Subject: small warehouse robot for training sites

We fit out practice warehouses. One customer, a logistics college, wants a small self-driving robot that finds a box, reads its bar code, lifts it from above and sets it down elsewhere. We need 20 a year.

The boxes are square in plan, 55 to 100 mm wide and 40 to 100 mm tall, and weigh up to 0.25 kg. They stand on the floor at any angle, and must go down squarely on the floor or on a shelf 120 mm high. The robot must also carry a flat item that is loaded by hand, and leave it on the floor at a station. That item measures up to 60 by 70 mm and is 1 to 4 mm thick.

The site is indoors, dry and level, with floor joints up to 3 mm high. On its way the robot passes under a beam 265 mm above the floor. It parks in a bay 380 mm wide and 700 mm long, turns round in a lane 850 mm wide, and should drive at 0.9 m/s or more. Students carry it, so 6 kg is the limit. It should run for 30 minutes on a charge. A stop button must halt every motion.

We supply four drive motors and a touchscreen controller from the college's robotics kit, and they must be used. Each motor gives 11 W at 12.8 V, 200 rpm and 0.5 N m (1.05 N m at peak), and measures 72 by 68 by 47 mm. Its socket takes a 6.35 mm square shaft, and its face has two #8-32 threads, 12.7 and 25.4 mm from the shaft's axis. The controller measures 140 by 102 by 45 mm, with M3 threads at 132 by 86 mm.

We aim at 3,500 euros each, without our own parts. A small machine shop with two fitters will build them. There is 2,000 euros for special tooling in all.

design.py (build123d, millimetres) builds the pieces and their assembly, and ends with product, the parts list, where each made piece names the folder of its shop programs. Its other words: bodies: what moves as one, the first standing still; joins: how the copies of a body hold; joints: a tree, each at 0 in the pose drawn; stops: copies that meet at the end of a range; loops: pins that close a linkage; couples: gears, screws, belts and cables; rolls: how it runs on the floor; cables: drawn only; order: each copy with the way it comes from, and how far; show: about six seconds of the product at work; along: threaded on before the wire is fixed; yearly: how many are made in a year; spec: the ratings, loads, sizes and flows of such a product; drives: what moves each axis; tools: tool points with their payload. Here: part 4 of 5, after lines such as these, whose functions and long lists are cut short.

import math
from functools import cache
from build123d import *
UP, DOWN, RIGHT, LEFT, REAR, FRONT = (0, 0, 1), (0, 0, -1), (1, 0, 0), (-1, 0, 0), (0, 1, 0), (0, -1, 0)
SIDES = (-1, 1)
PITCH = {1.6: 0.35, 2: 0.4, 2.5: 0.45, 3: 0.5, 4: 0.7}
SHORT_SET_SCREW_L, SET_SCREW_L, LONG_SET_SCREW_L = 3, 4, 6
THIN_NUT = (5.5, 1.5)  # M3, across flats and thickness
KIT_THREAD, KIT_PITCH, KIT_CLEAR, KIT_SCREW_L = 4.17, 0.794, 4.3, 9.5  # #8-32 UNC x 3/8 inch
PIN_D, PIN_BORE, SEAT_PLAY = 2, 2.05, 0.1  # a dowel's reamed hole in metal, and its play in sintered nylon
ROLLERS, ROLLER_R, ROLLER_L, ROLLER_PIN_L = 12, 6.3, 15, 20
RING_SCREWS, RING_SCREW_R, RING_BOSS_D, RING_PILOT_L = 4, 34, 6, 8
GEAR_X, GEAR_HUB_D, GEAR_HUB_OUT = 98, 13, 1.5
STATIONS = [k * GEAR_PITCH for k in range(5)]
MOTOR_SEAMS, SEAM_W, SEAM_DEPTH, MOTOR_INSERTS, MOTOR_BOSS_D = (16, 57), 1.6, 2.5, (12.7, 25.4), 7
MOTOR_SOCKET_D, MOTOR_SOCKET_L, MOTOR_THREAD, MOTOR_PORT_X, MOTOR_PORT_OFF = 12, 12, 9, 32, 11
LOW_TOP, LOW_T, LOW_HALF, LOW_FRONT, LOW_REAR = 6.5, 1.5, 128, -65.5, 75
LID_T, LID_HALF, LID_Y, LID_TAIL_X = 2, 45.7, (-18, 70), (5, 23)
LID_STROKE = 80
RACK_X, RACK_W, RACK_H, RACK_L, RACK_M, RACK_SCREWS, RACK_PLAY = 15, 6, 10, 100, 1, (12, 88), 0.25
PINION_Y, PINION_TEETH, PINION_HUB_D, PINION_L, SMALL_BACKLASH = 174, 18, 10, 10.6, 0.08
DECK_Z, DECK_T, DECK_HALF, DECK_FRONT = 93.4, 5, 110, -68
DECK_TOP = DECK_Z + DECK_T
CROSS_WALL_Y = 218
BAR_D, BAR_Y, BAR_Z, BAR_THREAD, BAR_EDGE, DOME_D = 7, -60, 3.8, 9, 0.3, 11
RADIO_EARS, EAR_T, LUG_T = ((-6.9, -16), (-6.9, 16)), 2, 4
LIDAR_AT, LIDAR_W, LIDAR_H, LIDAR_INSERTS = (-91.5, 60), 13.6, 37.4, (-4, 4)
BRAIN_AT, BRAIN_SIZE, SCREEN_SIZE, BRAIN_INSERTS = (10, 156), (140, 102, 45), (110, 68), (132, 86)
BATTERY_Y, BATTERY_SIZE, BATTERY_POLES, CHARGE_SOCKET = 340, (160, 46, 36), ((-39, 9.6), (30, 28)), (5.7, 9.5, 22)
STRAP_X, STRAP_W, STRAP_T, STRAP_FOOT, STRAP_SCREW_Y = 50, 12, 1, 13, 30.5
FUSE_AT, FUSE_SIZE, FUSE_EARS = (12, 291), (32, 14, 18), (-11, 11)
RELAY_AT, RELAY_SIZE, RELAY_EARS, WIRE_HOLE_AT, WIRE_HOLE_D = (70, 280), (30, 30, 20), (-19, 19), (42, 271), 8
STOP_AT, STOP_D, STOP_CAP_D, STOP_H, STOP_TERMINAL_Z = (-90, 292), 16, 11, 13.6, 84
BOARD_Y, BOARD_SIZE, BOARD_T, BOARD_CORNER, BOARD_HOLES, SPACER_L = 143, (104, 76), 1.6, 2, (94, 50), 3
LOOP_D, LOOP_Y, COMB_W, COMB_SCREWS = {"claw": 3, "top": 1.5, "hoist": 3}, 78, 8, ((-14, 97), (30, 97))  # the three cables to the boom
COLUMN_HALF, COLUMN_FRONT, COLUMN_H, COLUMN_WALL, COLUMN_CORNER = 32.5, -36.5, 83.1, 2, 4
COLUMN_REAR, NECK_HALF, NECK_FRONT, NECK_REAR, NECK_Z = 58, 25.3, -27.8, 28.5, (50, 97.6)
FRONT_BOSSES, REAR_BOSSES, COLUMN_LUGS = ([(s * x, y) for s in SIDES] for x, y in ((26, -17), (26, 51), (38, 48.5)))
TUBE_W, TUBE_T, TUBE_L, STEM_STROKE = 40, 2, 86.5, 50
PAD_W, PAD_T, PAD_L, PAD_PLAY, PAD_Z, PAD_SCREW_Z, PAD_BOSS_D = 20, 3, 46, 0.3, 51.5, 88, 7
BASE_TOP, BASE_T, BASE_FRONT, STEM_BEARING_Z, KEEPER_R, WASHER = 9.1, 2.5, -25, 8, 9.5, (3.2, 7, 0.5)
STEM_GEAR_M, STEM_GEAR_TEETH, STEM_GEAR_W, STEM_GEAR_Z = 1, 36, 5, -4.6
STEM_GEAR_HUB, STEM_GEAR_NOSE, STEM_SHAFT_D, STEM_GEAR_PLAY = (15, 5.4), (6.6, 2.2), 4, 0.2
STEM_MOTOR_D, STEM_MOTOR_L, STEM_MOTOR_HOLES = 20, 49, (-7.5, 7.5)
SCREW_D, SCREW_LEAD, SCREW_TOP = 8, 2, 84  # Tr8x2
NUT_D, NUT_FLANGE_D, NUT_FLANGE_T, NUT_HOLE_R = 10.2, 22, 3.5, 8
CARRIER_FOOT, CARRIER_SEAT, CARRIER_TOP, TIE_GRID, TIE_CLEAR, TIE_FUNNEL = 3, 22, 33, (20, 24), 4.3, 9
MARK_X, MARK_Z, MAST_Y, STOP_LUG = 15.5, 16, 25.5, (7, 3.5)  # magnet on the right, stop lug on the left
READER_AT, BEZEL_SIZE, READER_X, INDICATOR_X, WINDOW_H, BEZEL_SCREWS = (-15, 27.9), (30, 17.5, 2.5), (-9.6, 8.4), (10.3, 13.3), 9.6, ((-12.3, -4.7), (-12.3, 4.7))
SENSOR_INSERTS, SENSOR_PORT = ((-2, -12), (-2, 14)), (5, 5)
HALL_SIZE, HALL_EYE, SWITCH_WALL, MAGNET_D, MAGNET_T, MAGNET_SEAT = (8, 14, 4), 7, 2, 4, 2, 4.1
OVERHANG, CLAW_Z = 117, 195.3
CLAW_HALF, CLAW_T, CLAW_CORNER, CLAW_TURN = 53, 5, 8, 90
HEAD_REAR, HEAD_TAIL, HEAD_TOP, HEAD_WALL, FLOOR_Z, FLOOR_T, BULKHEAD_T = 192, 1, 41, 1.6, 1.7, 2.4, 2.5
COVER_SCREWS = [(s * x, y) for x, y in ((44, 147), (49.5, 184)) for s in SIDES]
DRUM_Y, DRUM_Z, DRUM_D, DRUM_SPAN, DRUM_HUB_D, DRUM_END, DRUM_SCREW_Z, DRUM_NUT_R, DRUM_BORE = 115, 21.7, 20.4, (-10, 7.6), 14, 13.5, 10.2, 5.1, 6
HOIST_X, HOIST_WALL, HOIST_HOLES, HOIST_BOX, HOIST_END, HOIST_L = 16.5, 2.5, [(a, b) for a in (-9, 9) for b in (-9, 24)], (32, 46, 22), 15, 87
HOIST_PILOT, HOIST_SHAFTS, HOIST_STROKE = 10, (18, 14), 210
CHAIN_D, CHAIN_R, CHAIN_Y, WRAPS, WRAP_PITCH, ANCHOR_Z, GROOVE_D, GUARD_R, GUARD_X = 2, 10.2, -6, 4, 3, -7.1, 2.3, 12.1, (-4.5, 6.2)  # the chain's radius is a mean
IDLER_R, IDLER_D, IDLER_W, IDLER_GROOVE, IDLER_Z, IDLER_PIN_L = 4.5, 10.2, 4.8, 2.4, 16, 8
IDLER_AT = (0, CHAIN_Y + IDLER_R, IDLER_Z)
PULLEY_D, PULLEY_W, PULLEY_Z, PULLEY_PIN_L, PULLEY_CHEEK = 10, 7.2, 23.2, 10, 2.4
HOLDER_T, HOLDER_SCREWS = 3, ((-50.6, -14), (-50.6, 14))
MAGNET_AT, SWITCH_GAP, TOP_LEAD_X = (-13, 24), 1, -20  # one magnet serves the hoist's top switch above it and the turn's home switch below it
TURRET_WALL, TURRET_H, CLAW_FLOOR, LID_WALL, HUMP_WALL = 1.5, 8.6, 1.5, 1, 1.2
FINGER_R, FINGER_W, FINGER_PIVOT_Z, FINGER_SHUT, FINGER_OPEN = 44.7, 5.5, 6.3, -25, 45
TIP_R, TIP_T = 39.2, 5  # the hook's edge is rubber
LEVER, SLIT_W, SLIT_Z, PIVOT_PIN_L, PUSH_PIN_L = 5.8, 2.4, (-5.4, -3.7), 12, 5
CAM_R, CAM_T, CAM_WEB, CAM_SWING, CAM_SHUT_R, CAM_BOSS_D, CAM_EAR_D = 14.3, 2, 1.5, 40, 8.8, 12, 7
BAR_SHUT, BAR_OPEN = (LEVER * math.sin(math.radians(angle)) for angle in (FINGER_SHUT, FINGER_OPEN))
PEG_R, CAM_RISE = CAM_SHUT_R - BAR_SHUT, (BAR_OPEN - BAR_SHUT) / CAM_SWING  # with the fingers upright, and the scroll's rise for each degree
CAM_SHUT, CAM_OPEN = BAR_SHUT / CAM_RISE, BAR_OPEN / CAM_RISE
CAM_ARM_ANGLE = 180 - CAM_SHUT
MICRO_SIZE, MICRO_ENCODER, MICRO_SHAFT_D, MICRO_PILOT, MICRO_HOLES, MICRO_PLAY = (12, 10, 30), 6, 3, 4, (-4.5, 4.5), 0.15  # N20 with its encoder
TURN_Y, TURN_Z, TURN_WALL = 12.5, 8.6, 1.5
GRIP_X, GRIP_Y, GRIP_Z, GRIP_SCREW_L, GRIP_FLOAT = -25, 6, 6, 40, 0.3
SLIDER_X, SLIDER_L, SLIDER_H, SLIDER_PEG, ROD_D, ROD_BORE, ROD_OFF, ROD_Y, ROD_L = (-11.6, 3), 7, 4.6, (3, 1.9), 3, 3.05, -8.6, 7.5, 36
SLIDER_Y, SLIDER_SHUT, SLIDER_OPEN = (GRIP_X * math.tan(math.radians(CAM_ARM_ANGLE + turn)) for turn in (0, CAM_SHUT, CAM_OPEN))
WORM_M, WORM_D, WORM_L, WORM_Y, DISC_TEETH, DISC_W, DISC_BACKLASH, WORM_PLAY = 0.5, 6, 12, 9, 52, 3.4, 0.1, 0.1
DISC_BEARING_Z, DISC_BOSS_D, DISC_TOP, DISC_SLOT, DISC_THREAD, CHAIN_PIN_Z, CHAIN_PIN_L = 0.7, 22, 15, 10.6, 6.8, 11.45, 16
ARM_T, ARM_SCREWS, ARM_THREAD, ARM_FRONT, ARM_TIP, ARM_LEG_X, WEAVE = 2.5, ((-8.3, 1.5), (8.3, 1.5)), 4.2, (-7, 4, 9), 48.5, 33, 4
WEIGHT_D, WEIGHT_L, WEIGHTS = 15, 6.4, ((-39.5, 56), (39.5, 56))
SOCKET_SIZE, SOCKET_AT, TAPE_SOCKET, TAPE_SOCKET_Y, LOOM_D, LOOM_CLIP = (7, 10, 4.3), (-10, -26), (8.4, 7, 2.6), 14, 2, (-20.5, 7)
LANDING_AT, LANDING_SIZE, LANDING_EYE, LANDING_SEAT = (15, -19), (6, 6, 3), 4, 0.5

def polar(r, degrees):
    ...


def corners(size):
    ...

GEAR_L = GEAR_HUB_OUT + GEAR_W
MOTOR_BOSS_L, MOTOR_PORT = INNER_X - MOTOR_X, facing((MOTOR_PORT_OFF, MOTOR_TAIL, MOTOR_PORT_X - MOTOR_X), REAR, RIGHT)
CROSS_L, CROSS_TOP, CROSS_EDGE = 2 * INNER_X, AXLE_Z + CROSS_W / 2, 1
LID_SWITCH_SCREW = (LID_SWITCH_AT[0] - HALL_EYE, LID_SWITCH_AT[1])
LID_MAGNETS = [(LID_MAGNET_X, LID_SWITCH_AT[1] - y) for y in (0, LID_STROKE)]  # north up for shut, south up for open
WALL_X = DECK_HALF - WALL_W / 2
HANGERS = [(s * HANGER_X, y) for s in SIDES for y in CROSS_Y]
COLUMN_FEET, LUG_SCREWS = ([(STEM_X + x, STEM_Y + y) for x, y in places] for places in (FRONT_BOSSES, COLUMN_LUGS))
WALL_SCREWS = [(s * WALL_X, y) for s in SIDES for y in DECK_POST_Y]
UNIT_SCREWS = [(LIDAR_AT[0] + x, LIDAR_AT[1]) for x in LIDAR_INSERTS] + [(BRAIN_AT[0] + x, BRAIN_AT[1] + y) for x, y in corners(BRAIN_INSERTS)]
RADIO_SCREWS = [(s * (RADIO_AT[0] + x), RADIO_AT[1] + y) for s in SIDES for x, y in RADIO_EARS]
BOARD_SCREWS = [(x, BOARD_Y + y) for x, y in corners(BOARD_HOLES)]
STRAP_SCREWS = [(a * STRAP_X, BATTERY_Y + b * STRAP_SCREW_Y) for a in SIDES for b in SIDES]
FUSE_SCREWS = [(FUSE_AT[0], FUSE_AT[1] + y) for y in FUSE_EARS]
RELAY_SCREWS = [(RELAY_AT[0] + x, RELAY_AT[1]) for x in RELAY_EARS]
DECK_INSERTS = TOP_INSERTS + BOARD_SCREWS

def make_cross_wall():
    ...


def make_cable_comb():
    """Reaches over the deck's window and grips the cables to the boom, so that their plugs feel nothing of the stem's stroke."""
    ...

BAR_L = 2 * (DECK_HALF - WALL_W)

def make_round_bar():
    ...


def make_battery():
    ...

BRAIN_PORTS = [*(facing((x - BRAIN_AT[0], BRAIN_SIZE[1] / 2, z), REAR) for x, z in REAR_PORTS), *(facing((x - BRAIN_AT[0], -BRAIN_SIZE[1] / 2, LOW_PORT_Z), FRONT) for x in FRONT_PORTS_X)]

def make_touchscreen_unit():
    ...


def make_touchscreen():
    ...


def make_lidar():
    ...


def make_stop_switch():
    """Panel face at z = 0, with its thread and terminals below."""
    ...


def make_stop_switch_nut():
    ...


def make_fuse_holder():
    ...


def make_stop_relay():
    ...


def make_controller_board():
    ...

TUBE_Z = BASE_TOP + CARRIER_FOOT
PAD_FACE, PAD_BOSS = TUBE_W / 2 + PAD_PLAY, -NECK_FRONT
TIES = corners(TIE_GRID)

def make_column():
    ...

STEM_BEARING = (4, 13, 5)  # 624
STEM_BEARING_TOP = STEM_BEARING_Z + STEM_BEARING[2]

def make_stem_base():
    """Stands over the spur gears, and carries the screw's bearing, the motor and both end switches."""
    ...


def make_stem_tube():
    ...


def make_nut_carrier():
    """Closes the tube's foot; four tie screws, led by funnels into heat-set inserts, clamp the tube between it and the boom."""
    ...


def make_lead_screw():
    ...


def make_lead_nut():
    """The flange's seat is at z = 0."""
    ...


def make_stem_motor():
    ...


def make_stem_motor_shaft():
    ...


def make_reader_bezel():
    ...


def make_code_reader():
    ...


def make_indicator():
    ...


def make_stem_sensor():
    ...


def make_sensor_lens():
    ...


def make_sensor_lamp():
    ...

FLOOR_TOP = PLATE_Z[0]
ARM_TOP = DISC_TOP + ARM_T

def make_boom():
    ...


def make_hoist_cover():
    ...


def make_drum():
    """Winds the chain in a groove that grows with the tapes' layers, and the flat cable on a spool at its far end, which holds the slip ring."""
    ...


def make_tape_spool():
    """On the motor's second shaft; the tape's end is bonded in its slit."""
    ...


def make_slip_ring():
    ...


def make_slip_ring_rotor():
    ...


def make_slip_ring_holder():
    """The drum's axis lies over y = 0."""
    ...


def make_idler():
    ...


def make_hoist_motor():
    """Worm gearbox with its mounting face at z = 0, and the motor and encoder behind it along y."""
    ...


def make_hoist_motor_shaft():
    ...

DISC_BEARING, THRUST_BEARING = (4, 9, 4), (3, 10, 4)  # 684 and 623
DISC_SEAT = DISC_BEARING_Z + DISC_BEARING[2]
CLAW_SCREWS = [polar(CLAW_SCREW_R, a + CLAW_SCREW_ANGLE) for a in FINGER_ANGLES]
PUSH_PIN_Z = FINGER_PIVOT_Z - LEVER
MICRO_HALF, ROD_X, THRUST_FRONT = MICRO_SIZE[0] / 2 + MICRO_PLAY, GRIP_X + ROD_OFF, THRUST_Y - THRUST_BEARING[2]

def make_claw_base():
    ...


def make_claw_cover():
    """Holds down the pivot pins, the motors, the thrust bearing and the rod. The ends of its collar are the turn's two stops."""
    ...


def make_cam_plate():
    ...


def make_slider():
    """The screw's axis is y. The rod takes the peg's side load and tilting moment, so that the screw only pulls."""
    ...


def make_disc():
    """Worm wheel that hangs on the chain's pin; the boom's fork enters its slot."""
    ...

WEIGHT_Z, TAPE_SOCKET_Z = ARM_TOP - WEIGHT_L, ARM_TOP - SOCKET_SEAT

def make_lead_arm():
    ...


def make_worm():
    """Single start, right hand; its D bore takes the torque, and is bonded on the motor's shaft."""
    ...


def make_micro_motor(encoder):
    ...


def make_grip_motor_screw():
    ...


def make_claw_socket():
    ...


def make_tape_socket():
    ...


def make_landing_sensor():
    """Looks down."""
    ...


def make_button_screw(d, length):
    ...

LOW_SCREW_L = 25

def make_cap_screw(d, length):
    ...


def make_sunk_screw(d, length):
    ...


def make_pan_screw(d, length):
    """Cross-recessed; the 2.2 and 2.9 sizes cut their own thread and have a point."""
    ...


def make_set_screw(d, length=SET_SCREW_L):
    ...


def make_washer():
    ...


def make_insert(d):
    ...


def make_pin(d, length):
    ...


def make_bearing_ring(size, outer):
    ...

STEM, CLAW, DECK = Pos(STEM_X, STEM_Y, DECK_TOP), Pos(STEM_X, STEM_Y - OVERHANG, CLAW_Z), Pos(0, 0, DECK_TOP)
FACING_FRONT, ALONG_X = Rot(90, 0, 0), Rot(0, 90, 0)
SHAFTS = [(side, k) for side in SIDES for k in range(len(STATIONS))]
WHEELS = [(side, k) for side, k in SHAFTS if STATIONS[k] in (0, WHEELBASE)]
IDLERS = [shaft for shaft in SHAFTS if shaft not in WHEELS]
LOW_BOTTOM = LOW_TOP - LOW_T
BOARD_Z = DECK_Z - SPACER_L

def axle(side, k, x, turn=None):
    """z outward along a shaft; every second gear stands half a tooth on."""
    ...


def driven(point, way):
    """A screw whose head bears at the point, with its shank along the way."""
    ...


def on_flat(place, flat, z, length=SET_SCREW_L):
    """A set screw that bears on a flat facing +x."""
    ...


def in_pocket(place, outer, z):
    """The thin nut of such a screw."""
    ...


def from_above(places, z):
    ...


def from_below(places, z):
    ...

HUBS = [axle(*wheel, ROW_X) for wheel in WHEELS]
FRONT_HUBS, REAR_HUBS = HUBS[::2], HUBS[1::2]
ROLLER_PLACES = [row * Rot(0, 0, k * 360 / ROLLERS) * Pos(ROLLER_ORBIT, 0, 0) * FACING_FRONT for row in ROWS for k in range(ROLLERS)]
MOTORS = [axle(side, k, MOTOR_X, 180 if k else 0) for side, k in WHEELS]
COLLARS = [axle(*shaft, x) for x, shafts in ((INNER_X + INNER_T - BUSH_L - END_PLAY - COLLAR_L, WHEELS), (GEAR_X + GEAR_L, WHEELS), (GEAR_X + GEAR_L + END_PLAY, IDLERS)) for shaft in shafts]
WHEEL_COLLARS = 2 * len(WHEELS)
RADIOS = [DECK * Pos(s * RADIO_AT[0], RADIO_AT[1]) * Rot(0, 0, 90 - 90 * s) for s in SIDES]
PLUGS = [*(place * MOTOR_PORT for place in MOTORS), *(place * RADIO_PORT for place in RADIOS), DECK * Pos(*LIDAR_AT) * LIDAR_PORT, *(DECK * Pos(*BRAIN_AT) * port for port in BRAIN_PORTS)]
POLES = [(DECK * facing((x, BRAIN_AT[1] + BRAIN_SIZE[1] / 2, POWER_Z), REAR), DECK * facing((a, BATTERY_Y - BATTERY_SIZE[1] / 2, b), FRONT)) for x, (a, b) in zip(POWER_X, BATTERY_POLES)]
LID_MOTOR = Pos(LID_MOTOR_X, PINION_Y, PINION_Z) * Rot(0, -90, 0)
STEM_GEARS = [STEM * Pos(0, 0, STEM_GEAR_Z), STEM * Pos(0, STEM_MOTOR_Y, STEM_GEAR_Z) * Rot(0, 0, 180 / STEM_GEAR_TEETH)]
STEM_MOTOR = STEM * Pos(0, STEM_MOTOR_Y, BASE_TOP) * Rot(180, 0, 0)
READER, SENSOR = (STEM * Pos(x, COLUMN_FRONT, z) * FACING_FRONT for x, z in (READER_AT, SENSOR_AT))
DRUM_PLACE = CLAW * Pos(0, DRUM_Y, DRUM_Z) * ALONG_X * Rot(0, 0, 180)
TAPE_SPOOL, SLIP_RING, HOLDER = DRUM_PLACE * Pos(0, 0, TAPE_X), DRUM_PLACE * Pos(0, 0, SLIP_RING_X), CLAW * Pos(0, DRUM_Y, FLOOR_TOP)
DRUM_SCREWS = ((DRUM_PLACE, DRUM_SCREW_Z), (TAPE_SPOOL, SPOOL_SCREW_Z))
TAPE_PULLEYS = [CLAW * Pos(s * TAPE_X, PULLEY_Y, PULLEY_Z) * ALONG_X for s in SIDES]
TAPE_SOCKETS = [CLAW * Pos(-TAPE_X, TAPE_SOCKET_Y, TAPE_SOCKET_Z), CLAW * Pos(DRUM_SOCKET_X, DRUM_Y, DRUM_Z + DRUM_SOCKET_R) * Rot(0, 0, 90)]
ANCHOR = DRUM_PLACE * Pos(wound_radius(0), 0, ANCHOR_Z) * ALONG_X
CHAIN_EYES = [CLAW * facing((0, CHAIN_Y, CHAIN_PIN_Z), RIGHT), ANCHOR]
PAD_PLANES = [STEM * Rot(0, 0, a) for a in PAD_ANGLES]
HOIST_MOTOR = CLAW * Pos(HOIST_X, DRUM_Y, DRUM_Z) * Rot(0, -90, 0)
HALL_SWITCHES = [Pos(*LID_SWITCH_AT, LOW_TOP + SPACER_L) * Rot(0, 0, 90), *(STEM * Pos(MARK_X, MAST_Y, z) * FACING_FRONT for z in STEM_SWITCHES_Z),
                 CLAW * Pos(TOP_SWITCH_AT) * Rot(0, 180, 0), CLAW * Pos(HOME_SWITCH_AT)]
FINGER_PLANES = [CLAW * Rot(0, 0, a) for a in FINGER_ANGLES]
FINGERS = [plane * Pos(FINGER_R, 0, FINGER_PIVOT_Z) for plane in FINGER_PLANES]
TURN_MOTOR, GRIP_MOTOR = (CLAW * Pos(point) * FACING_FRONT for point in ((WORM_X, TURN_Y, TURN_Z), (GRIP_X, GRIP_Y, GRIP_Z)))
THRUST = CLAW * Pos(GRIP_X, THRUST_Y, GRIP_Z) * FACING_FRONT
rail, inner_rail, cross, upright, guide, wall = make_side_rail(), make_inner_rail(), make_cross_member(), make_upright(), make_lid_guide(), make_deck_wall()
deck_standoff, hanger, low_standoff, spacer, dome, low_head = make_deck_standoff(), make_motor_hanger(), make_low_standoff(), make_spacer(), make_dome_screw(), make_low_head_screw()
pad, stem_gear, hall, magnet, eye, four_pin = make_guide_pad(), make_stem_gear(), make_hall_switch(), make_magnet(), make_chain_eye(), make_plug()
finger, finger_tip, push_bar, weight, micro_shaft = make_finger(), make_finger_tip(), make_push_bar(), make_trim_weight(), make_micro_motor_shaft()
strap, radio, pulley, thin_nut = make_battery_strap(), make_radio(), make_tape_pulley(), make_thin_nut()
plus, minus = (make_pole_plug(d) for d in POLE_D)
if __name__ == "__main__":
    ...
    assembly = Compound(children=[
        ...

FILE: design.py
        *[Pos(x, y, CROSS_TOP) * hanger for x, y in HANGERS],  # Motor hanger
        *[place * make_sunk_screw(4, 50) for place in from_above(HANGERS, DECK_TOP)],  # Hanger screw
        *[DECK * Pos(s * WALL_X, 0, 0) * wall for s in SIDES],  # Deck wall
        *[place * make_sunk_screw(3, 10) for place in from_below(WALL_SCREWS, DECK_Z)],  # Wall screw
        DECK * Pos(0, CROSS_WALL_Y) * FACING_FRONT * make_cross_wall(),  # Cross wall-1
        DECK * Pos(-BAR_L / 2, BAR_Y, BAR_Z) * ALONG_X * make_round_bar(),  # Round bar-1
        *[DECK * driven((s * DECK_HALF, BAR_Y, BAR_Z), (-s, 0, 0)) * dome for s in SIDES],  # Dome screw
        *[place * radio for place in RADIOS],  # Radio
        *[place * make_button_screw(3, 6) for place in from_above(RADIO_SCREWS, DECK_TOP + EAR_T)],  # Radio screw
        DECK * Pos(*LIDAR_AT) * make_lidar(),  # Lidar scanner-1
        DECK * Pos(*BRAIN_AT) * make_touchscreen_unit(),  # Touchscreen unit-1
        DECK * Pos(*BRAIN_AT, BRAIN_SIZE[2]) * make_touchscreen(),  # Touchscreen-1
        *[place * make_sunk_screw(3, 10) for place in from_below(UNIT_SCREWS, DECK_Z)],  # Unit screw
        *[place * four_pin for place in PLUGS],  # Plug
        *[place * plus for place in POLES[0]],  # Plus plug
        *[place * minus for place in POLES[1]],  # Minus plug
        DECK * make_cable_comb(),  # Cable comb-1
        *[place * make_button_screw(3, 8) for place in from_above(COMB_SCREWS, DECK_TOP + LUG_T)],  # Comb screw
        DECK * Pos(0, BATTERY_Y) * make_battery(),  # Battery-1
        *[DECK * Pos(s * STRAP_X, BATTERY_Y) * strap for s in SIDES],  # Battery strap
        *[place * make_button_screw(3, 5) for place in from_above(STRAP_SCREWS, DECK_TOP + STRAP_T)],  # Strap screw
        DECK * Pos(*FUSE_AT) * make_fuse_holder(),  # Fuse holder-1
        *[place * make_button_screw(3, 6) for place in from_above(FUSE_SCREWS, DECK_TOP + EAR_T)],  # Fuse holder screw
        DECK * Pos(*RELAY_AT) * make_stop_relay(),  # Stop relay-1
        *[place * make_button_screw(3, 6) for place in from_above(RELAY_SCREWS, DECK_TOP + EAR_T)],  # Relay screw
        DECK * Pos(*STOP_AT) * make_stop_switch(),  # Stop switch-1
        Pos(*STOP_AT, DECK_Z - 2.5) * make_stop_switch_nut(),  # Stop switch nut-1

        Pos(0, BOARD_Y, BOARD_Z) * Rot(0, 180, 0) * make_controller_board(),  # Controller board-1
        *[Pos(x, y, BOARD_Z) * spacer for x, y in BOARD_SCREWS],  # Board spacer
        *[place * make_button_screw(3, 8) for place in from_below(BOARD_SCREWS, BOARD_Z - BOARD_T)],  # Board screw

        STEM * make_column(),  # Column-1
        *[STEM * place * make_insert(4) for place in from_below(FRONT_BOSSES + REAR_BOSSES, BASE_TOP)],  # Column insert
        *[place * make_sunk_screw(4, 20) for place in from_below(COLUMN_FEET, DECK_Z)],  # Column screw
        *[STEM * place * make_button_screw(4, 8) for place in from_below(REAR_BOSSES, BASE_TOP - BASE_T)],  # Base screw
        *[place * make_button_screw(3, 8) for place in from_above(LUG_SCREWS, DECK_TOP + LUG_T)],  # Lug screw
        READER * make_reader_bezel(),  # Reader bezel-1
        READER * make_code_reader(),  # Code reader-1
        READER * make_indicator(),  # Indicator-1
        *[READER * place * make_pan_screw(2.2, 9.5) for place in from_above(BEZEL_SCREWS, BEZEL_SIZE[2])],  # Bezel screw
        SENSOR * make_stem_sensor(),  # Stem sensor-1
        SENSOR * make_sensor_lens(),  # Sensor lens-1
        SENSOR * make_sensor_lamp(),  # Sensor lamp-1
        *[SENSOR * place * make_button_screw(2.5, 5) for place in from_below(SENSOR_INSERTS, -COLUMN_WALL)],  # Sensor screw
        STEM * make_stem_base(),  # Stem base-1
        STEM * Pos(0, 0, STEM_BEARING_Z) * make_bearing_ring(STEM_BEARING, True),  # Screw bearing outer ring-1
        STEM * Pos(0, 0, STEM_BEARING_Z) * make_bearing_ring(STEM_BEARING, False),  # Screw bearing inner ring-1
        *[STEM * Pos(s * KEEPER_R, 0, STEM_BEARING_TOP) * make_washer() for s in SIDES],  # Keeper washer
        *[STEM * Pos(s * KEEPER_R, 0, STEM_BEARING_TOP + WASHER[2]) * make_pan_screw(2.9, 6.5) for s in SIDES],  # Keeper screw
        STEM * make_lead_screw(),  # Lead screw-1
        STEM_MOTOR * make_stem_motor(),  # Stem motor-1
        STEM_MOTOR * Rot(0, 0, -180 / STEM_GEAR_TEETH) * make_stem_motor_shaft(),  # Stem motor shaft-1
        *[STEM_MOTOR * Pos(x, 0, BASE_T) * make_sunk_screw(2.5, 6) for x in STEM_MOTOR_HOLES],  # Stem motor screw
        *[place * stem_gear for place in STEM_GEARS],  # Stem gear
        *[on_flat(place, STEM_SHAFT_D / 2 - 0.5, STEM_GEAR_HUB[1] / 2, LONG_SET_SCREW_L) * make_set_screw(2.5, LONG_SET_SCREW_L) for place in STEM_GEARS],  # Stem gear screw
        *[plane * Pos(0, -PAD_FACE, PAD_Z) * FACING_FRONT * pad for plane in PAD_PLANES],  # Guide pad
        *[plane * driven((0, -PAD_BOSS, PAD_SCREW_Z), REAR) * make_insert(2.5) for plane in PAD_PLANES],  # Pad insert
        *[plane * driven((0, -PAD_BOSS, PAD_SCREW_Z), REAR) * make_button_screw(2.5, 6) for plane in PAD_PLANES],  # Pad screw
        STEM * Pos(0, 0, CARRIER_SEAT) * make_lead_nut(),  # Lead nut-1
        STEM * make_nut_carrier(),  # Nut carrier-1
        *[STEM * driven((0, s * NUT_HOLE_R, CARRIER_SEAT - NUT_FLANGE_T), UP) * make_pan_screw(2.9, 9.5) for s in SIDES],  # Lead nut screw
        *[STEM * place * make_insert(4) for place in from_below(TIES, CARRIER_SEAT)],  # Tie insert
        STEM * Pos(0, 0, TUBE_Z) * make_stem_tube(),  # Stem tube-1
        *[place * hall for place in HALL_SWITCHES],  # Hall switch
        *[place * driven((0, HALL_EYE, -SWITCH_WALL), UP) * make_button_screw(2.5, 5) for place in HALL_SWITCHES[1:]],  # Switch screw
        Pos(*LID_SWITCH_SCREW, LOW_TOP) * spacer,  # Switch spacer-1
        driven((*LID_SWITCH_SCREW, LOW_BOTTOM), UP) * make_sunk_screw(2.5, 8),  # Lid switch screw-1
        *[Pos(x, y, LOW_TOP) * magnet for x, y in LID_MAGNETS],  # Lid magnet
        STEM * Pos(MARK_X, TUBE_W / 2, MARK_Z) * FACING_FRONT * magnet,  # Stem magnet-1
        CLAW * Pos(*MAGNET_AT, ARM_TOP - MAGNET_T) * magnet,  # Claw magnet-1

        CLAW * make_boom(),  # Boom-1
        *[CLAW * Pos(x, OVERHANG + y, FLOOR_TOP) * make_cap_screw(4, 80) for x, y in TIES],  # Tie screw
        HOIST_MOTOR * make_hoist_motor(),  # Hoist motor-1
        HOIST_MOTOR * make_hoist_motor_shaft(),  # Hoist motor shaft-1
        *[HOIST_MOTOR * place * make_button_screw(3, 8) for place in from_above(HOIST_HOLES, HOIST_WALL)],  # Hoist motor screw
        DRUM_PLACE * make_drum(),  # Drum-1
        TAPE_SPOOL * make_tape_spool(),  # Tape spool-1
        *[in_pocket(place, DRUM_NUT_R, z) * thin_nut for place, z in DRUM_SCREWS],  # Drum nut
        *[on_flat(place, DRUM_BORE / 2 - 0.5, z) * make_set_screw(3) for place, z in DRUM_SCREWS],  # Drum screw
        *[place * eye for place in CHAIN_EYES],  # Chain eye
        ANCHOR * Pos(0, 0, CHAIN_D / 2) * make_pan_screw(2.2, 6.5),  # Anchor screw-1
        CLAW * Pos(IDLER_AT) * ALONG_X * make_idler(),  # Idler-1
        CLAW * Pos(IDLER_AT) * ALONG_X * Pos(0, 0, -IDLER_PIN_L / 2) * make_pin(PIN_D, IDLER_PIN_L),  # Idler pin-1
        *[place * pulley for place in TAPE_PULLEYS],  # Tape pulley
        *[place * Pos(0, 0, -PULLEY_PIN_L / 2) * make_pin(PIN_D, PULLEY_PIN_L) for place in TAPE_PULLEYS],  # Pulley pin
        SLIP_RING * make_slip_ring(),  # Slip ring-1
        SLIP_RING * make_slip_ring_rotor(),  # Slip ring rotor-1
        HOLDER * make_slip_ring_holder(),  # Slip ring holder-1
        *[HOLDER * place * make_pan_screw(2.2, 6.5) for place in from_above(HOLDER_SCREWS, EAR_T)],  # Holder screw
        CLAW * make_hoist_cover(),  # Hoist cover-1
        *[CLAW * place * make_pan_screw(2.9, 9.5) for place in from_above(COVER_SCREWS, HEAD_TOP)],  # Hoist cover screw

        CLAW * make_disc(),  # Disc-1
        CLAW * Pos(-CHAIN_PIN_L / 2, CHAIN_Y, CHAIN_PIN_Z) * ALONG_X * make_pin(PIN_D, CHAIN_PIN_L),  # Chain pin-1
        CLAW * make_lead_arm(),  # Lead arm-1
        *[CLAW * place * make_sunk_screw(2, 6) for place in from_above(ARM_SCREWS, ARM_TOP)],  # Arm screw
        *[CLAW * Pos(x, y, WEIGHT_Z) * weight for x, y in WEIGHTS],  # Trim weight
        *[place * make_tape_socket() for place in TAPE_SOCKETS],  # Tape socket
        CLAW * Pos(0, 0, DISC_BEARING_Z) * make_bearing_ring(DISC_BEARING, False),  # Disc bearing inner ring-1
        CLAW * Pos(0, 0, DISC_BEARING_Z) * make_bearing_ring(DISC_BEARING, True),  # Disc bearing outer ring-1
        CLAW * driven((0, 0, DISC_BEARING_Z), UP) * make_pan_screw(2.5, 6),  # Disc screw-1
        CLAW * make_claw_base(),  # Claw base-1
        CLAW * make_claw_cover(),  # Claw cover-1
        *[CLAW * place * make_pan_screw(2.2, 6.5) for place in from_above(CLAW_SCREWS, TURRET_H)],  # Claw screw
        CLAW * Pos(*LANDING_AT, CLAW_FLOOR - LANDING_SEAT) * make_landing_sensor(),  # Landing sensor-1
        CLAW * Pos(*SOCKET_AT, CLAW_FLOOR) * make_claw_socket(),  # Claw socket-1
        TURN_MOTOR * make_micro_motor(True),  # Turn motor-1
        TURN_MOTOR * micro_shaft,  # Turn motor shaft-1
        *[TURN_MOTOR * Pos(a, 0, TURN_WALL) * make_cap_screw(1.6, 3) for a in MICRO_HOLES],  # Turn motor screw
        TURN_MOTOR * Pos(0, 0, TURN_Y - WORM_Y) * make_worm(),  # Worm-1
        GRIP_MOTOR * make_micro_motor(True),  # Grip motor-1
        GRIP_MOTOR * make_grip_motor_screw(),  # Grip motor screw-1
        THRUST * make_bearing_ring(THRUST_BEARING, False),  # Thrust bearing inner ring-1
        THRUST * make_bearing_ring(THRUST_BEARING, True),  # Thrust bearing outer ring-1
        *[THRUST * Pos(0, 0, z) * thin_nut for z in (-THIN_NUT[1], THRUST_BEARING[2])],  # Thrust nut
        CLAW * Pos(GRIP_X, SLIDER_Y, GRIP_Z) * make_slider(),  # Slider-1
        CLAW * Pos(ROD_X, ROD_Y, GRIP_Z) * FACING_FRONT * make_pin(ROD_D, ROD_L),  # Slider rod-1
        CLAW * Pos(0, 0, CLAW_FLOOR) * make_cam_plate(),  # Cam plate-1
        *[plane * Pos(FINGER_R, 0, 0) * push_bar for plane in FINGER_PLANES],  # Push bar
        *[place * finger for place in FINGERS],  # Finger
        *[place * Pos(0, TIP_T / 2, 0) * FACING_FRONT * finger_tip for place in FINGERS],  # Finger tip
        *[place * Pos(0, PIVOT_PIN_L / 2, 0) * FACING_FRONT * make_pin(PIN_D, PIVOT_PIN_L) for place in FINGERS],  # Pivot pin
        *[place * Pos(0, PUSH_PIN_L / 2, -LEVER) * FACING_FRONT * make_pin(PIN_D, PUSH_PIN_L) for place in FINGERS],  # Push pin
    ])


# ======== The product

DARK, BLACK, GREY, PALE = "#3e4144 plastic", "#1e2022 plastic", "#6a6d6f plastic", "#dcdddd plastic"
DARK_METAL, BLACK_METAL = "#4a4d50 anodised aluminium", "#1e2022 anodised aluminium"
POM, ALU, SHEET_ALU, BRASS, FREE_CUTTING = "acetal (POM)", "aluminium 6061-T6", "aluminium 5052-H32", "brass C360", "free-cutting steel 11SMnPb30"
MADE = {
    "Wheel hub": ("PA12", BLACK), "Front hub": ("PA12", BLACK), "Tyre": ("rubber NR", "black rubber"), "Roller ring": ("PA12", BLACK), "Roller": ("rubber NR", "black rubber"), "Drive gear": (POM, PALE), "Idler gear": (POM, PALE),
    "Wheel shaft": ("steel C45", "zinc steel"), "Idler axle": (FREE_CUTTING, "zinc steel"), "Shaft bearing": (POM, DARK), "Sleeve": (POM, DARK), "Collar": (ALU, DARK_METAL),
    "Side rail": ("aluminium 6063-T6", DARK_METAL), "Inner rail": (SHEET_ALU, DARK_METAL), "Rear panel": (SHEET_ALU, BLACK_METAL),
    "Cross member": (ALU, BLACK_METAL), "Deck standoff": (ALU, BLACK_METAL), "Motor hanger": (ALU, BLACK_METAL), "Low standoff": (ALU, BLACK_METAL), "Upright": ("PA12", BLACK),
    "Low plate": (SHEET_ALU, BLACK_METAL), "Bumper": (POM, BLACK), "Lid guide": (ALU, BLACK_METAL), "Bridge": ("PA12", BLACK), "Lid": ("ABS", BLACK),
    "Rack": (POM, BLACK), "Pinion": (BRASS, "brass"), "Lid motor bracket": ("PA12", BLACK),
    "Deck": ("ABS", DARK), "Cable comb": ("PA12", DARK), "Deck wall": (ALU, DARK_METAL), "Cross wall": ("ABS", DARK), "Round bar": (ALU, "#85888a anodised aluminium"),
    "Battery strap": (SHEET_ALU, BLACK_METAL), "Controller board": ("FR4", "#20262b plastic"),
    "Column": ("PA12", DARK), "Reader bezel": ("PA12", "#4b5560 plastic"), "Stem base": ("PA12", DARK), "Stem gear": (POM, PALE), "Guide pad": (POM, BLACK),
    "Nut carrier": ("PA12", DARK), "Stem tube": ("aluminium 6063-T6", DARK_METAL), "Boom": ("PA12", DARK), "Hoist cover": ("PA12", DARK),
    "Drum": ("PA12", DARK), "Tape spool": ("PA12", DARK), "Slip ring holder": ("PA12", DARK), "Idler": (POM, BLACK), "Tape pulley": (POM, BLACK),
    "Disc": (BRASS, "brass"), "Lead arm": ("PA12", DARK), "Claw base": ("PA12", DARK), "Claw cover": ("PA12", DARK), "Trim weight": (FREE_CUTTING, "zinc steel"),
    "Slider": (BRASS, "brass"), "Cam plate": ("stainless spring steel 301", "stainless steel"), "Push bar": (BRASS, "nickel"), "Finger": ("PA12", GREY), "Finger tip": ("rubber NBR", "#6a6d6f rubber"),
}
# Machine screws, set screws and plain nuts go in with a threadlocker that plastics bear.
STANDARD = {
    "ISO7380 M4x8": ["Base screw", "Axle screw"], "ISO7380 M4x10": ["Cross member screw"], "ISO7380 M4x12": ["Panel screw"],
    "ISO7380 M3x5": ["Strap screw"], "ISO7380 M3x6": ["Radio screw", "Fuse holder screw", "Relay screw"], "ISO7380 M3x8": ["Hoist motor screw", "Board screw", "Comb screw", "Lug screw"],
    "ISO7380 M2.5x5": ["Bridge screw", "Sensor screw", "Switch screw"], "ISO7380 M2.5x6": ["Pad screw"], "ISO10511 M4": ["Locknut"], "ISO4035 M3": ["Hub nut", "Drum nut", "Thrust nut"], "ISO7089 M3": ["Keeper washer"],
    "INSERT M2.5x4": ["Bracket insert", "Pad insert"], "INSERT M3x4": ["Deck insert"], "INSERT M4x6": ["Column insert", "Tie insert"],
    "ISO4026 M3x3": ["Axle collar screw"], "ISO4026 M3x4": ["Collar screw", "Drum screw"], "ISO4026 M3x6": ["Hub screw"], "ISO4026 M2.5x4": ["Pinion screw"], "ISO4026 M2.5x6": ["Stem gear screw"],
    "TAPPING 2.2x6.5": ["Anchor screw", "Holder screw", "Claw screw"], "TAPPING 2.2x9.5": ["Ring screw", "Bezel screw"],
    "TAPPING 2.9x6.5": ["Keeper screw"], "TAPPING 2.9x9.5": ["Lead nut screw", "Hoist cover screw"], "ISO7045 M2.5x6": ["Disc screw"],
    "ISO10642 M2x6": ["Rack screw", "Arm screw"], "ISO10642 M2.5x5": ["Guide screw"], "ISO10642 M2.5x6": ["Bracket screw", "Stem motor screw"], "ISO10642 M2.5x8": ["Bumper screw", "Lid switch screw"],
    "ISO10642 M3x10": ["Wall screw", "Unit screw"], "ISO10642 M4x20": ["Column screw"], "ISO10642 M4x25": ["Deck screw"], "ISO10642 M4x50": ["Hanger screw"],
    "ISO4762 M1.6x3": ["Lid motor screw", "Turn motor screw"], "ISO4762 M4x80": ["Tie screw"], "MAGNET 4x2": ["Lid magnet", "Stem magnet", "Claw magnet"],
    "ISO2338 2x20": ["Roller pin"], "ISO2338 2x8": ["Idler pin"], "ISO2338 2x10": ["Pulley pin"], "ISO2338 2x12": ["Pivot pin"], "ISO2338 2x5": ["Push pin"], "ISO2338 2x16": ["Chain pin"], "ISO2338 3x36": ["Slider rod"],
    **{f"BEARING {size}": [f"{name} bearing {ring} ring" for ring in ("outer", "inner")] for size, name in ((624, "Screw"), (684, "Disc"), (623, "Thrust"))},
}


def thread(d, start, way, length, male=False, pitch=None):
    return {"male": male, "d": d, "pitch": pitch or PITCH[d], "from": list(start), "to": [a + b * length for a, b in zip(start, way)]}


def unit(name, finish, material, grams, *threads):
    return {"bought": name, "finish": finish, "material": material, "grams": grams, "threads": list(threads)}


DRIVE_MOTOR = "smart gear motor 12.8 V 11 W, 18:1, 200 rpm, with encoder and driver"
STEM_GEARMOTOR = "gear motor 20 mm 12 V 5 W, 20:1, 600 rpm, with encoder"
HOIST_GEARMOTOR = "worm gear motor JGY-370 12 V 5 W, 100:1, 60 rpm, with encoder and double shaft"
LID_GEARMOTOR = "micro gear motor N20 size 12 V 1.5 W, 380:1, 35 rpm"
TURN_GEARMOTOR = "micro gear motor N20 size 12 V 1.5 W, 50:1, 560 rpm, with encoder"
GRIP_GEARMOTOR = "micro gear motor N20 size 12 V 1.5 W, 75:1, 450 rpm, with encoder and M3 threaded shaft"
LEAD_SCREW, STEM_SENSOR = "lead screw Tr8x2 with machined end and flange nut", "optical distance sensor 5 V 0.1 W with status lamp"
BRAIN = "touchscreen controller 12.8 V 5 W with motor and radio ports, each behind a 3 A electronic fuse"
STOP_SWITCH, SLIP_RING_CAPSULE = "latching stop switch 16 mm 24 V 3 A with nut", "slip ring capsule 12.5 mm, twelve ways of 1.5 A"
MICRO_THREADS = [thread(1.6, (a, 0, 0), DOWN, 2.5) for a in MICRO_HOLES]
UNITS = {
    "Drive motor": unit(DRIVE_MOTOR, DARK, "PA6-GF30", 155, *(thread(KIT_THREAD, (0, y, MOTOR_BOSS_L), DOWN, MOTOR_THREAD, False, KIT_PITCH) for y in MOTOR_INSERTS)),
    "Motor screw": unit("button head socket screw #8-32 UNC x 3/8 inch", "steel", "stainless steel 304", 1.4, thread(KIT_THREAD, (0, 0, 0), DOWN, KIT_SCREW_L, True, KIT_PITCH)),
    "Drive motor output": unit(DRIVE_MOTOR, DARK, "steel C45", 5),
    "Stem motor": unit(STEM_GEARMOTOR, "steel", "steel C45", 45, *(thread(2.5, (x, 0, 0), DOWN, 4.5) for x in STEM_MOTOR_HOLES)),
    "Stem motor shaft": unit(STEM_GEARMOTOR, "steel", "steel C45", 2),
    "Hoist motor": unit(HOIST_GEARMOTOR, "steel", "zinc", 155, *(thread(3, (x, y, 0), DOWN, 7) for x, y in HOIST_HOLES)),
    "Hoist motor shaft": unit(HOIST_GEARMOTOR, "steel", "steel C45", 11),
    "Lid motor": unit(LID_GEARMOTOR, "steel", "steel C45", 10, *MICRO_THREADS), "Lid motor shaft": unit(LID_GEARMOTOR, "steel", "steel C45", 1),
    "Turn motor": unit(TURN_GEARMOTOR, "steel", "steel C45", 10, *MICRO_THREADS), "Turn motor shaft": unit(TURN_GEARMOTOR, "steel", "steel C45", 1),
    "Grip motor": unit(GRIP_GEARMOTOR, "steel", "steel C45", 10, *MICRO_THREADS),
    "Grip motor screw": unit(GRIP_GEARMOTOR, "steel", "steel C45", 1, thread(3, (0, 0, 2), UP, GRIP_SCREW_L - 2, True)),
    "Worm": unit("steel worm, module 0.5, single start, 3 mm D bore", "steel", "steel C45", 2),
    "Lead screw": unit(LEAD_SCREW, "steel", "stainless steel 304", 26), "Lead nut": unit(LEAD_SCREW, "brass", "phosphor bronze", 11),
    "Touchscreen unit": unit(BRAIN, DARK, "ABS", 260, *(thread(3, (x, y, 0), UP, 7) for x, y in corners(BRAIN_INSERTS))), "Touchscreen": unit(BRAIN, "#0c0e12 plastic", "glass", 25),
    "Battery": unit("LiFePO4 battery pack 12.8 V 1.1 Ah 20 A with protection board, thermistor and 14.6 V charge socket", DARK, "ABS", 350),
    "Radio": unit("radio module 2.4 GHz 12 V 0.3 W", "#85888a plastic", "ABS", 25),
    "Lidar scanner": unit("lidar and proximity scanner 12 V 0.5 W", BLACK, "ABS", 12, *(thread(3, (x, 0, 0), UP, 7) for x in LIDAR_INSERTS)),
    "Stop switch": unit(STOP_SWITCH, BLACK, "PA6", 14, thread(STOP_D, (0, 0, 0), DOWN, 12, True, 1)), "Stop switch nut": unit(STOP_SWITCH, "steel", "brass C360", 2, thread(STOP_D, (0, 0, 0), UP, 2.5, False, 1)),
    "Fuse holder": unit("blade fuse holder with 20 A fuse", BLACK, "PA6", 12), "Stop relay": unit("off-delay relay 12 V 20 A, 0.5 s, with signal contact", BLACK, "PA6", 35),
    "Code reader": unit("bar code scan engine 5 V 0.5 W", "#22262e plastic", "PC", 3), "Indicator": unit("green and red LED light bar 2 V 20 mA", "#2f7a32 plastic", "PC", 0.2),
    "Stem sensor": unit(STEM_SENSOR, "#85888a plastic", "ABS", 6, *(thread(2.5, (x, y, 0), UP, 3.6) for x, y in SENSOR_INSERTS)),
    "Sensor lens": unit(STEM_SENSOR, "#17191b plastic", "acrylic", 0.3), "Sensor lamp": unit(STEM_SENSOR, "#6e0f18 plastic", "acrylic", 0.1),
    "Hall switch": unit("Hall limit switch 5 V 5 mA with north and south outputs", BLACK, "PA6", 1, thread(2.5, (0, HALL_EYE, 0), UP, HALL_SIZE[2])),
    "Chain eye": unit("crimp eye for 2 mm link chain, 100 N", "steel", "stainless steel 304", 0.1),
    "Slip ring": unit(SLIP_RING_CAPSULE, BLACK, "ABS", 6), "Slip ring rotor": unit(SLIP_RING_CAPSULE, BLACK, "ABS", 1),
    "Claw socket": unit("keyed twelve-pin socket 1 A", PALE, "PA6", 1), "Tape socket": unit("flat cable socket, twelve ways of 0.5 A at 0.5 mm pitch", PALE, "PA6", 0.3),
    "Landing sensor": unit("reflective optical proximity sensor 5 V 20 mA", BLACK, "PC", 0.2),
    "Plug": unit("keyed four-pin plug 5 A", BLACK, "PA6", 0.5), **{name: unit("nylon spacer 3.2 x 6 x 3", BLACK, "PA6", 0.1) for name in ("Board spacer", "Switch spacer")},
    "Plus plug": unit("insulated bullet plug 4 mm 30 A", "#a0241c plastic", "PA6", 1), "Minus plug": unit("insulated bullet plug 3.5 mm 30 A", BLACK, "PA6", 1),
    "Dome screw": unit("dome head socket screw M4x12", "#85888a paint", "stainless steel 304", 3.5, thread(4, (0, 0, 0), DOWN, 12, True)),
    "Low plate screw": unit("ultra-low head socket screw M4x25", "blackened steel", "alloy steel 42CrMo4", 2.6, thread(4, (0, 0, 0), DOWN, LOW_SCREW_L, True)),
}


def copies(piece, count, first=0):
    """Names of so many copies, counted from 1."""
    return [f"{piece}-{k + 1}" for k in range(first, first + count)]


def copy(piece, k):
    return f"{piece}-{k + 1}"


def at(place, *point):
    return [round(v, 3) for v in (place * Pos(*point or (0, 0, 0))).position]


def toward(place, *way):
    return [round(b - a, 3) for a, b in zip(at(place), at(place, *way))]


def shaft_name(side, k):
    return f"{'left' if side < 0 else 'right'} {('front wheel', 'first idler', 'middle idler', 'last idler', 'rear wheel')[k]}"


def gear_copy(shaft):
    return copy("Drive gear", WHEELS.index(shaft)) if shaft in WHEELS else copy("Idler gear", IDLERS.index(shaft))


def collar_screw(k):
    return copy("Collar screw", k) if k < WHEEL_COLLARS else copy("Axle collar screw", k - WHEEL_COLLARS)


def tread_copies(w):
    """What a wheel runs on: a tyre in front, rollers at the rear."""
    return copies("Roller", 2 * ROLLERS, 2 * ROLLERS * (w // 2)) if WHEELS[w][1] else [copy("Tyre", w // 2)]


def wheel_copies(w):
    n = w // 2
    rear = [copy("Wheel hub", n), *copies("Roller ring", 2, 2 * n), *copies("Ring screw", 2 * RING_SCREWS, 2 * RING_SCREWS * n), *copies("Roller pin", 2 * ROLLERS, 2 * ROLLERS * n)]
    return [*(copy(piece, w) for piece in ("Wheel shaft", "Drive gear", "Sleeve", "Hub nut", "Hub screw", "Drive motor output")),
            *(copy(piece, k) for piece in ("Collar", "Collar screw") for k in (w, len(WHEELS) + w)), *(rear if WHEELS[w][1] else [copy("Front hub", n)]), *tread_copies(w)]


FINGER_NAMES = ["front finger", "right finger", "rear finger", "left finger"]
BAR_NAMES = [name.replace("finger", "push bar") for name in FINGER_NAMES]
PULLEY_NAMES = ["left tape pulley", "right tape pulley"]
BODIES = {
    "frame": ["Deck-1"],
    **{shaft_name(*shaft): wheel_copies(WHEELS.index(shaft)) if shaft in WHEELS else [gear_copy(shaft)] for shaft in SHAFTS},
    "lid": ["Lid-1", "Rack-1", *copies("Rack screw", 2), *copies("Lid magnet", 2)],
    "lid pinion": ["Pinion-1", "Pinion screw-1", "Lid motor shaft-1"],
    "stem screw": ["Lead screw-1", "Screw bearing inner ring-1", "Stem gear-1", "Stem gear screw-1"],
    "stem rotor": ["Stem motor shaft-1", "Stem gear-2", "Stem gear screw-2"],
    "stem": ["Stem tube-1", "Nut carrier-1", "Lead nut-1", *copies("Lead nut screw", 2), *copies("Tie insert", 4), *copies("Tie screw", 4), "Stem magnet-1", "Boom-1", "Hoist motor-1",
             *copies("Hoist motor screw", 4), "Idler pin-1", *copies("Pulley pin", 2), "Slip ring-1", "Slip ring holder-1", *copies("Holder screw", 2), "Hoist cover-1", *copies("Hoist cover screw", 4),
             "Hall switch-4", "Switch screw-3"],
    "drum": ["Drum-1", "Tape spool-1", *copies("Drum nut", 2), *copies("Drum screw", 2), "Hoist motor shaft-1", "Chain eye-2", "Anchor screw-1", "Slip ring rotor-1", "Tape socket-2"],
    "chain idler": ["Idler-1"], **{name: [copy("Tape pulley", k)] for k, name in enumerate(PULLEY_NAMES)},
    "disc": ["Disc-1", "Chain pin-1", "Chain eye-1", "Lead arm-1", *copies("Arm screw", 2), *copies("Trim weight", 2), "Tape socket-1", "Claw magnet-1", "Disc bearing inner ring-1", "Disc screw-1"],
    "claw": ["Claw base-1", "Claw cover-1", *copies("Claw screw", 4), "Claw socket-1", "Landing sensor-1", "Hall switch-5", "Switch screw-4", "Disc bearing outer ring-1",
             "Turn motor-1", *copies("Turn motor screw", 2), "Grip motor-1", "Thrust bearing outer ring-1", "Slider rod-1"],
    "worm": ["Worm-1", "Turn motor shaft-1"], "grip screw": ["Grip motor screw-1", "Thrust bearing inner ring-1", *copies("Thrust nut", 2)], "slider": ["Slider-1"], "cam": ["Cam plate-1"],
    **{name: [copy("Push bar", k)] for k, name in enumerate(BAR_NAMES)},
    **{name: [copy(piece, k) for piece in ("Finger", "Finger tip", "Pivot pin", "Push pin")] for k, name in enumerate(FINGER_NAMES)},
}


def joint(kind, name, on, point, axis, span=None, moves=None, **more):
    return {"name": name, "type": kind, "on": on, "moves": moves or name, "at": point, "axis": list(axis), **({"range": span} if span else {}), **more}


JOINTS = [
    *(joint("hinge", shaft_name(*shaft), "frame", at(axle(*shaft, GEAR_X + GEAR_L / 2)), RIGHT) for shaft in SHAFTS),
    joint("slide", "lid", "frame", [0, LID_Y[1], LOW_TOP], REAR, [0, LID_STROKE]),
    joint("hinge", "lid pinion", "frame", at(LID_MOTOR), RIGHT),
    joint("slide", "stem", "frame", at(STEM, 0, 0, NECK_Z[0]), UP, [0, STEM_STROKE]),
    joint("hinge", "stem screw", "frame", at(STEM, 0, 0, STEM_BEARING_Z), UP),
    joint("hinge", "stem rotor", "frame", at(STEM_MOTOR), UP),
    joint("hinge", "drum", "stem", at(HOIST_MOTOR), RIGHT, [0, math.floor(math.degrees(HOIST_STROKE / CHAIN_R))], after={"stem": STEM_STROKE}),
    joint("hinge", "chain idler", "stem", at(CLAW, *IDLER_AT), RIGHT),
    *(joint("hinge", name, "stem", at(place), RIGHT) for name, place in zip(PULLEY_NAMES, TAPE_PULLEYS)),
    joint("cord", "hoist", "stem", at(CLAW, 0, CHAIN_Y, IDLER_Z), DOWN, [0, HOIST_STROKE], "disc", after={"stem": STEM_STROKE}),
    joint("hinge", "claw turn", "disc", at(CLAW, 0, 0, DISC_SEAT), UP, [-CLAW_TURN, CLAW_TURN], "claw"),
    joint("hinge", "worm", "claw", at(TURN_MOTOR), REAR, [-CLAW_TURN * DISC_TEETH, CLAW_TURN * DISC_TEETH]),
    *(joint("hinge", name, "claw", at(place), toward(place, *FRONT), [FINGER_SHUT, FINGER_OPEN]) for name, place in zip(FINGER_NAMES, FINGERS)),
    *(joint("slide", name, "claw", at(plane, CAM_R, 0, PUSH_PIN_Z), toward(plane, *RIGHT), [BAR_SHUT, BAR_OPEN]) for name, plane in zip(BAR_NAMES, FINGER_PLANES)),
    joint("hinge", "cam", "claw", at(CLAW, 0, 0, CLAW_FLOOR), UP, [CAM_SHUT, CAM_OPEN]),
    joint("slide", "slider", "claw", at(CLAW, GRIP_X, SLIDER_Y, GRIP_Z), FRONT, [SLIDER_Y - SLIDER_SHUT, SLIDER_Y - SLIDER_OPEN]),
    joint("hinge", "grip screw", "claw", at(GRIP_MOTOR), REAR),
]
CAM_MID = CLAW_FLOOR + CAM_T / 2
LOOPS = [
    *({"type": "slot", "between": [bar, name], "at": at(place, 0, 0, -LEVER), "axis": toward(place, *REAR), "along": list(UP)} for bar, name, place in zip(BAR_NAMES, FINGER_NAMES, FINGERS)),
    {"type": "slot", "between": ["cam", "slider"], "at": at(CLAW, GRIP_X, SLIDER_Y, CAM_MID), "axis": list(UP), "along": [*polar(1, CAM_ARM_ANGLE), 0]},
]

COUPLES = [
    *({"follows": shaft_name(side, k), "drive": shaft_name(side, k - 1), "ratio": -1, "between": [gear_copy((side, k)), gear_copy((side, k - 1))]} for side, k in SHAFTS if k),
    {"follows": "lid pinion", "drive": "lid", "ratio": math.degrees(2 / (RACK_M * PINION_TEETH)), "between": ["Pinion-1", "Rack-1"]},
    {"follows": "stem screw", "drive": "stem", "ratio": -360 / SCREW_LEAD, "between": ["Lead screw-1", "Lead nut-1"], "unit": True},
    {"follows": "stem rotor", "drive": "stem screw", "ratio": -1, "between": ["Stem gear-2", "Stem gear-1"]},
    {"follows": "hoist", "drive": "drum", "ratio": math.radians(CHAIN_R), "drum": "Drum-1"},
    {"follows": "claw turn", "drive": "worm", "ratio": 1 / DISC_TEETH, "between": ["Disc-1", "Worm-1"]},
    {"follows": "cam", "drive": BAR_NAMES[0], "ratio": 1 / CAM_RISE, "between": ["Cam plate-1", "Push bar-1"]},
    *({"follows": name, "drive": "cam", "ratio": CAM_RISE, "between": [copy("Push bar", k), "Cam plate-1"]} for k, name in enumerate(BAR_NAMES) if k),
    {"follows": "grip screw", "drive": "slider", "ratio": 360 / PITCH[3], "between": ["Grip motor screw-1", "Slider-1"]},
]
PLUGGED = [*copies("Drive motor", len(MOTORS)), *copies("Radio", len(RADIOS)), "Lidar scanner-1", *["Touchscreen unit-1"] * len(BRAIN_PORTS)]
POLE_PLUGS = ("Plus plug", "Minus plug")
JOINS = [
    *([copy("Plug", k), name, "press"] for k, name in enumerate(PLUGGED)),
    *([copy(pole, k), name, "press"] for pole in POLE_PLUGS for k, name in enumerate(("Touchscreen unit-1", "Battery-1"))),
    *([copy("Shaft bearing", n * len(WHEELS) + w), copy(rail, side > 0), "press"] for n, rail in enumerate(("Inner rail", "Side rail")) for w, (side, _) in enumerate(WHEELS)),
    *([copy("Roller", k), copy("Roller pin", k), "overmould"] for k in range(len(ROLLER_PLACES))),
    *([copy("Tyre", k), copy("Front hub", k), "glue"] for k in range(len(FRONT_HUBS))),
    *([name, host, "press"] for piece, count, host in (("Column insert", 4, "Column-1"), ("Pad insert", 4, "Column-1"), ("Tie insert", 4, "Nut carrier-1"), ("Bracket insert", 2, "Lid motor bracket-1"),
                                                       ("Deck insert", len(DECK_INSERTS), "Deck-1")) for name in copies(piece, count)),
    *([name, "Boom-1", "glue"] for name in ("Idler pin-1", *copies("Pulley pin", 2))), ["Chain eye-1", "Chain pin-1", "glue"], ["Cross wall-1", "Deck-1", "glue"],
    ["Slip ring-1", "Slip ring holder-1", "glue"], ["Slip ring rotor-1", "Drum-1", "glue"], ["Tape socket-2", "Drum-1", "glue"],
    *([copy(piece, k), copy("Finger", k), "glue"] for piece in ("Pivot pin", "Push pin", "Finger tip") for k in range(len(FINGERS))),
    ["Screw bearing outer ring-1", "Stem base-1", "press"], ["Screw bearing inner ring-1", "Lead screw-1", "press"],
    ["Disc bearing outer ring-1", "Claw base-1", "press"], ["Chain pin-1", "Disc-1", "glue"], ["Worm-1", "Turn motor shaft-1", "glue"],
    *([name, "Lid-1", "glue"] for name in copies("Lid magnet", 2)), ["Stem magnet-1", "Stem tube-1", "glue"],
    *([name, "Lead arm-1", "glue"] for name in ("Claw magnet-1", "Tape socket-1", *copies("Trim weight", 2))), *([name, "Claw base-1", "glue"] for name in ("Claw socket-1", "Landing sensor-1")),
]


# ---- Order of assembly

def put(names, way=None, travel=40, **more):
    return {"put": [names] if isinstance(names, str) else list(names), **({"from": list(way), "travel": travel} if way else {}), **more}


def group(name, *steps):
    return {"group": name, "steps": list(steps)}


def set_screws(places, names):
    return [put(name, toward(place, *RIGHT), 8) for place, name in zip(places, names)]


def plug_steps(indices):
    return [put(copy("Plug", k), toward(PLUGS[k], *UP), 12) for k in indices]


def collar_steps(indices, way):
    return [put([copy("Collar", k) for k in indices], way, 70), *set_screws([COLLARS[k] for k in indices], [collar_screw(k) for k in indices])]


def on_side(shafts, side):
    return [n for n, shaft in enumerate(shafts) if shaft[0] == side]


def drive_side(side):
    """Inner rail with its bearings, shafts, motors and axles."""
    out, inward, wheels, idlers = (side, 0, 0), (-side, 0, 0), on_side(WHEELS, side), on_side(IDLERS, side)
    return [put(copy("Inner rail", side > 0)), put([copy("Shaft bearing", w) for w in wheels], out, 10), put([copy("Wheel shaft", w) for w in wheels], out, 30),
            *collar_steps(wheels, inward), *(put([copy("Drive motor", w), copy("Drive motor output", w)], inward, 20) for w in wheels),
            put([c for w in wheels for c in copies("Motor screw", 2, 2 * w)], out, 15), put([copy("Idler axle", n) for n in idlers], out, 10), put([copy("Axle screw", n) for n in idlers], inward, 12)]


def gear_side(side):
    """Sleeves, gears and collars, then the side rail, which the axles locate."""
    out, wheels, idlers, name = (side, 0, 0), on_side(WHEELS, side), on_side(IDLERS, side), f"rail {side}"
    return [put([copy("Sleeve", w) for w in wheels], out, 90), *(put(gear_copy((side, k)), out, 80) for k in range(len(STATIONS))),
            *collar_steps([len(WHEELS) + w for w in wheels] + [WHEEL_COLLARS + n for n in idlers], out),
            group(name, put(copy("Side rail", side > 0)), put([copy("Shaft bearing", len(WHEELS) + w) for w in wheels], out, 20)),
            put("@" + name, out, 60), put([copy("Axle screw", len(IDLERS) + n) for n in idlers], out, 12)]


def wheel_steps(w):
    (side, rear), n = WHEELS[w], w // 2
    steps = [put(copy("Wheel hub" if rear else "Front hub", n)), put(copy("Hub nut", w), (side, 0, 0), 10)]
    if not rear:
        steps.append(put(copy("Tyre", n), (side, 0, 0), 40))
    for row, way in ((2 * n, (-side, 0, 0)), (2 * n + 1, (side, 0, 0))) if rear else ():
        rollers = range(ROLLERS * row, ROLLERS * (row + 1))
        steps += [group(f"roller {k + 1}", put(copy("Roller pin", k)), put(copy("Roller", k), toward(ROLLER_PLACES[k], *UP), 20)) for k in rollers]
        steps += [put([f"@roller {k + 1}" for k in rollers], way, 20), put(copy("Roller ring", row), way, 20), put(copies("Ring screw", RING_SCREWS, RING_SCREWS * row), way, 10)]
    return [group(f"wheel {w + 1}", *steps), put(f"@wheel {w + 1}", (side, 0, 0), 50), *set_screws([HUBS[w]], [copy("Hub screw", w)])]


def pad_steps(piece):
    return [put(copy(piece, k), toward(plane, *FRONT), 10) for k, plane in enumerate(PAD_PLANES)]


def finger_steps(k):
    across = toward(FINGERS[k], *REAR)
    return [group(FINGER_NAMES[k], put(copy("Finger", k)), put(copy("Finger tip", k), toward(FINGERS[k], *LEFT), 5), put(copy("Push bar", k), toward(FINGERS[k], *LEFT), 10), put([copy("Pivot pin", k), copy("Push pin", k)], across, 15)),
            put("@" + FINGER_NAMES[k], UP, 50)]


LOW_GROUP = group(
    "low plate", put("Low plate-1"), put("Bumper-1", UP, 15), put(copies("Bumper screw", 4), DOWN, 12),
    group("lid and rack", put("Lid-1"), put(copies("Lid magnet", 2), UP, 5), put("Rack-1", UP, 15), put(copies("Rack screw", 2), DOWN, 10)), put("@lid and rack", UP, 20),
    put(copies("Lid guide", 2), UP, 15), put(copies("Guide screw", 6), DOWN, 10), put("Bridge-1", UP, 15), put(copies("Bridge screw", 2), UP, 10),
    put("Switch spacer-1", UP, 15), put("Hall switch-1", UP, 15), put("Lid switch screw-1", DOWN, 10),
    group("lid drive", put("Lid motor bracket-1"), put(copies("Bracket insert", 2), DOWN, 8), put(["Lid motor-1", "Lid motor shaft-1"], RIGHT, 35), put(copies("Lid motor screw", 2), LEFT, 12), put("Pinion-1", LEFT, 12), put("Pinion screw-1", UP, 8)),
    put("@lid drive", UP, 30), put(copies("Bracket screw", 2), DOWN, 12), put(copies("Upright", 2), UP, 30), put(copies("Low standoff", 2), UP, 30))
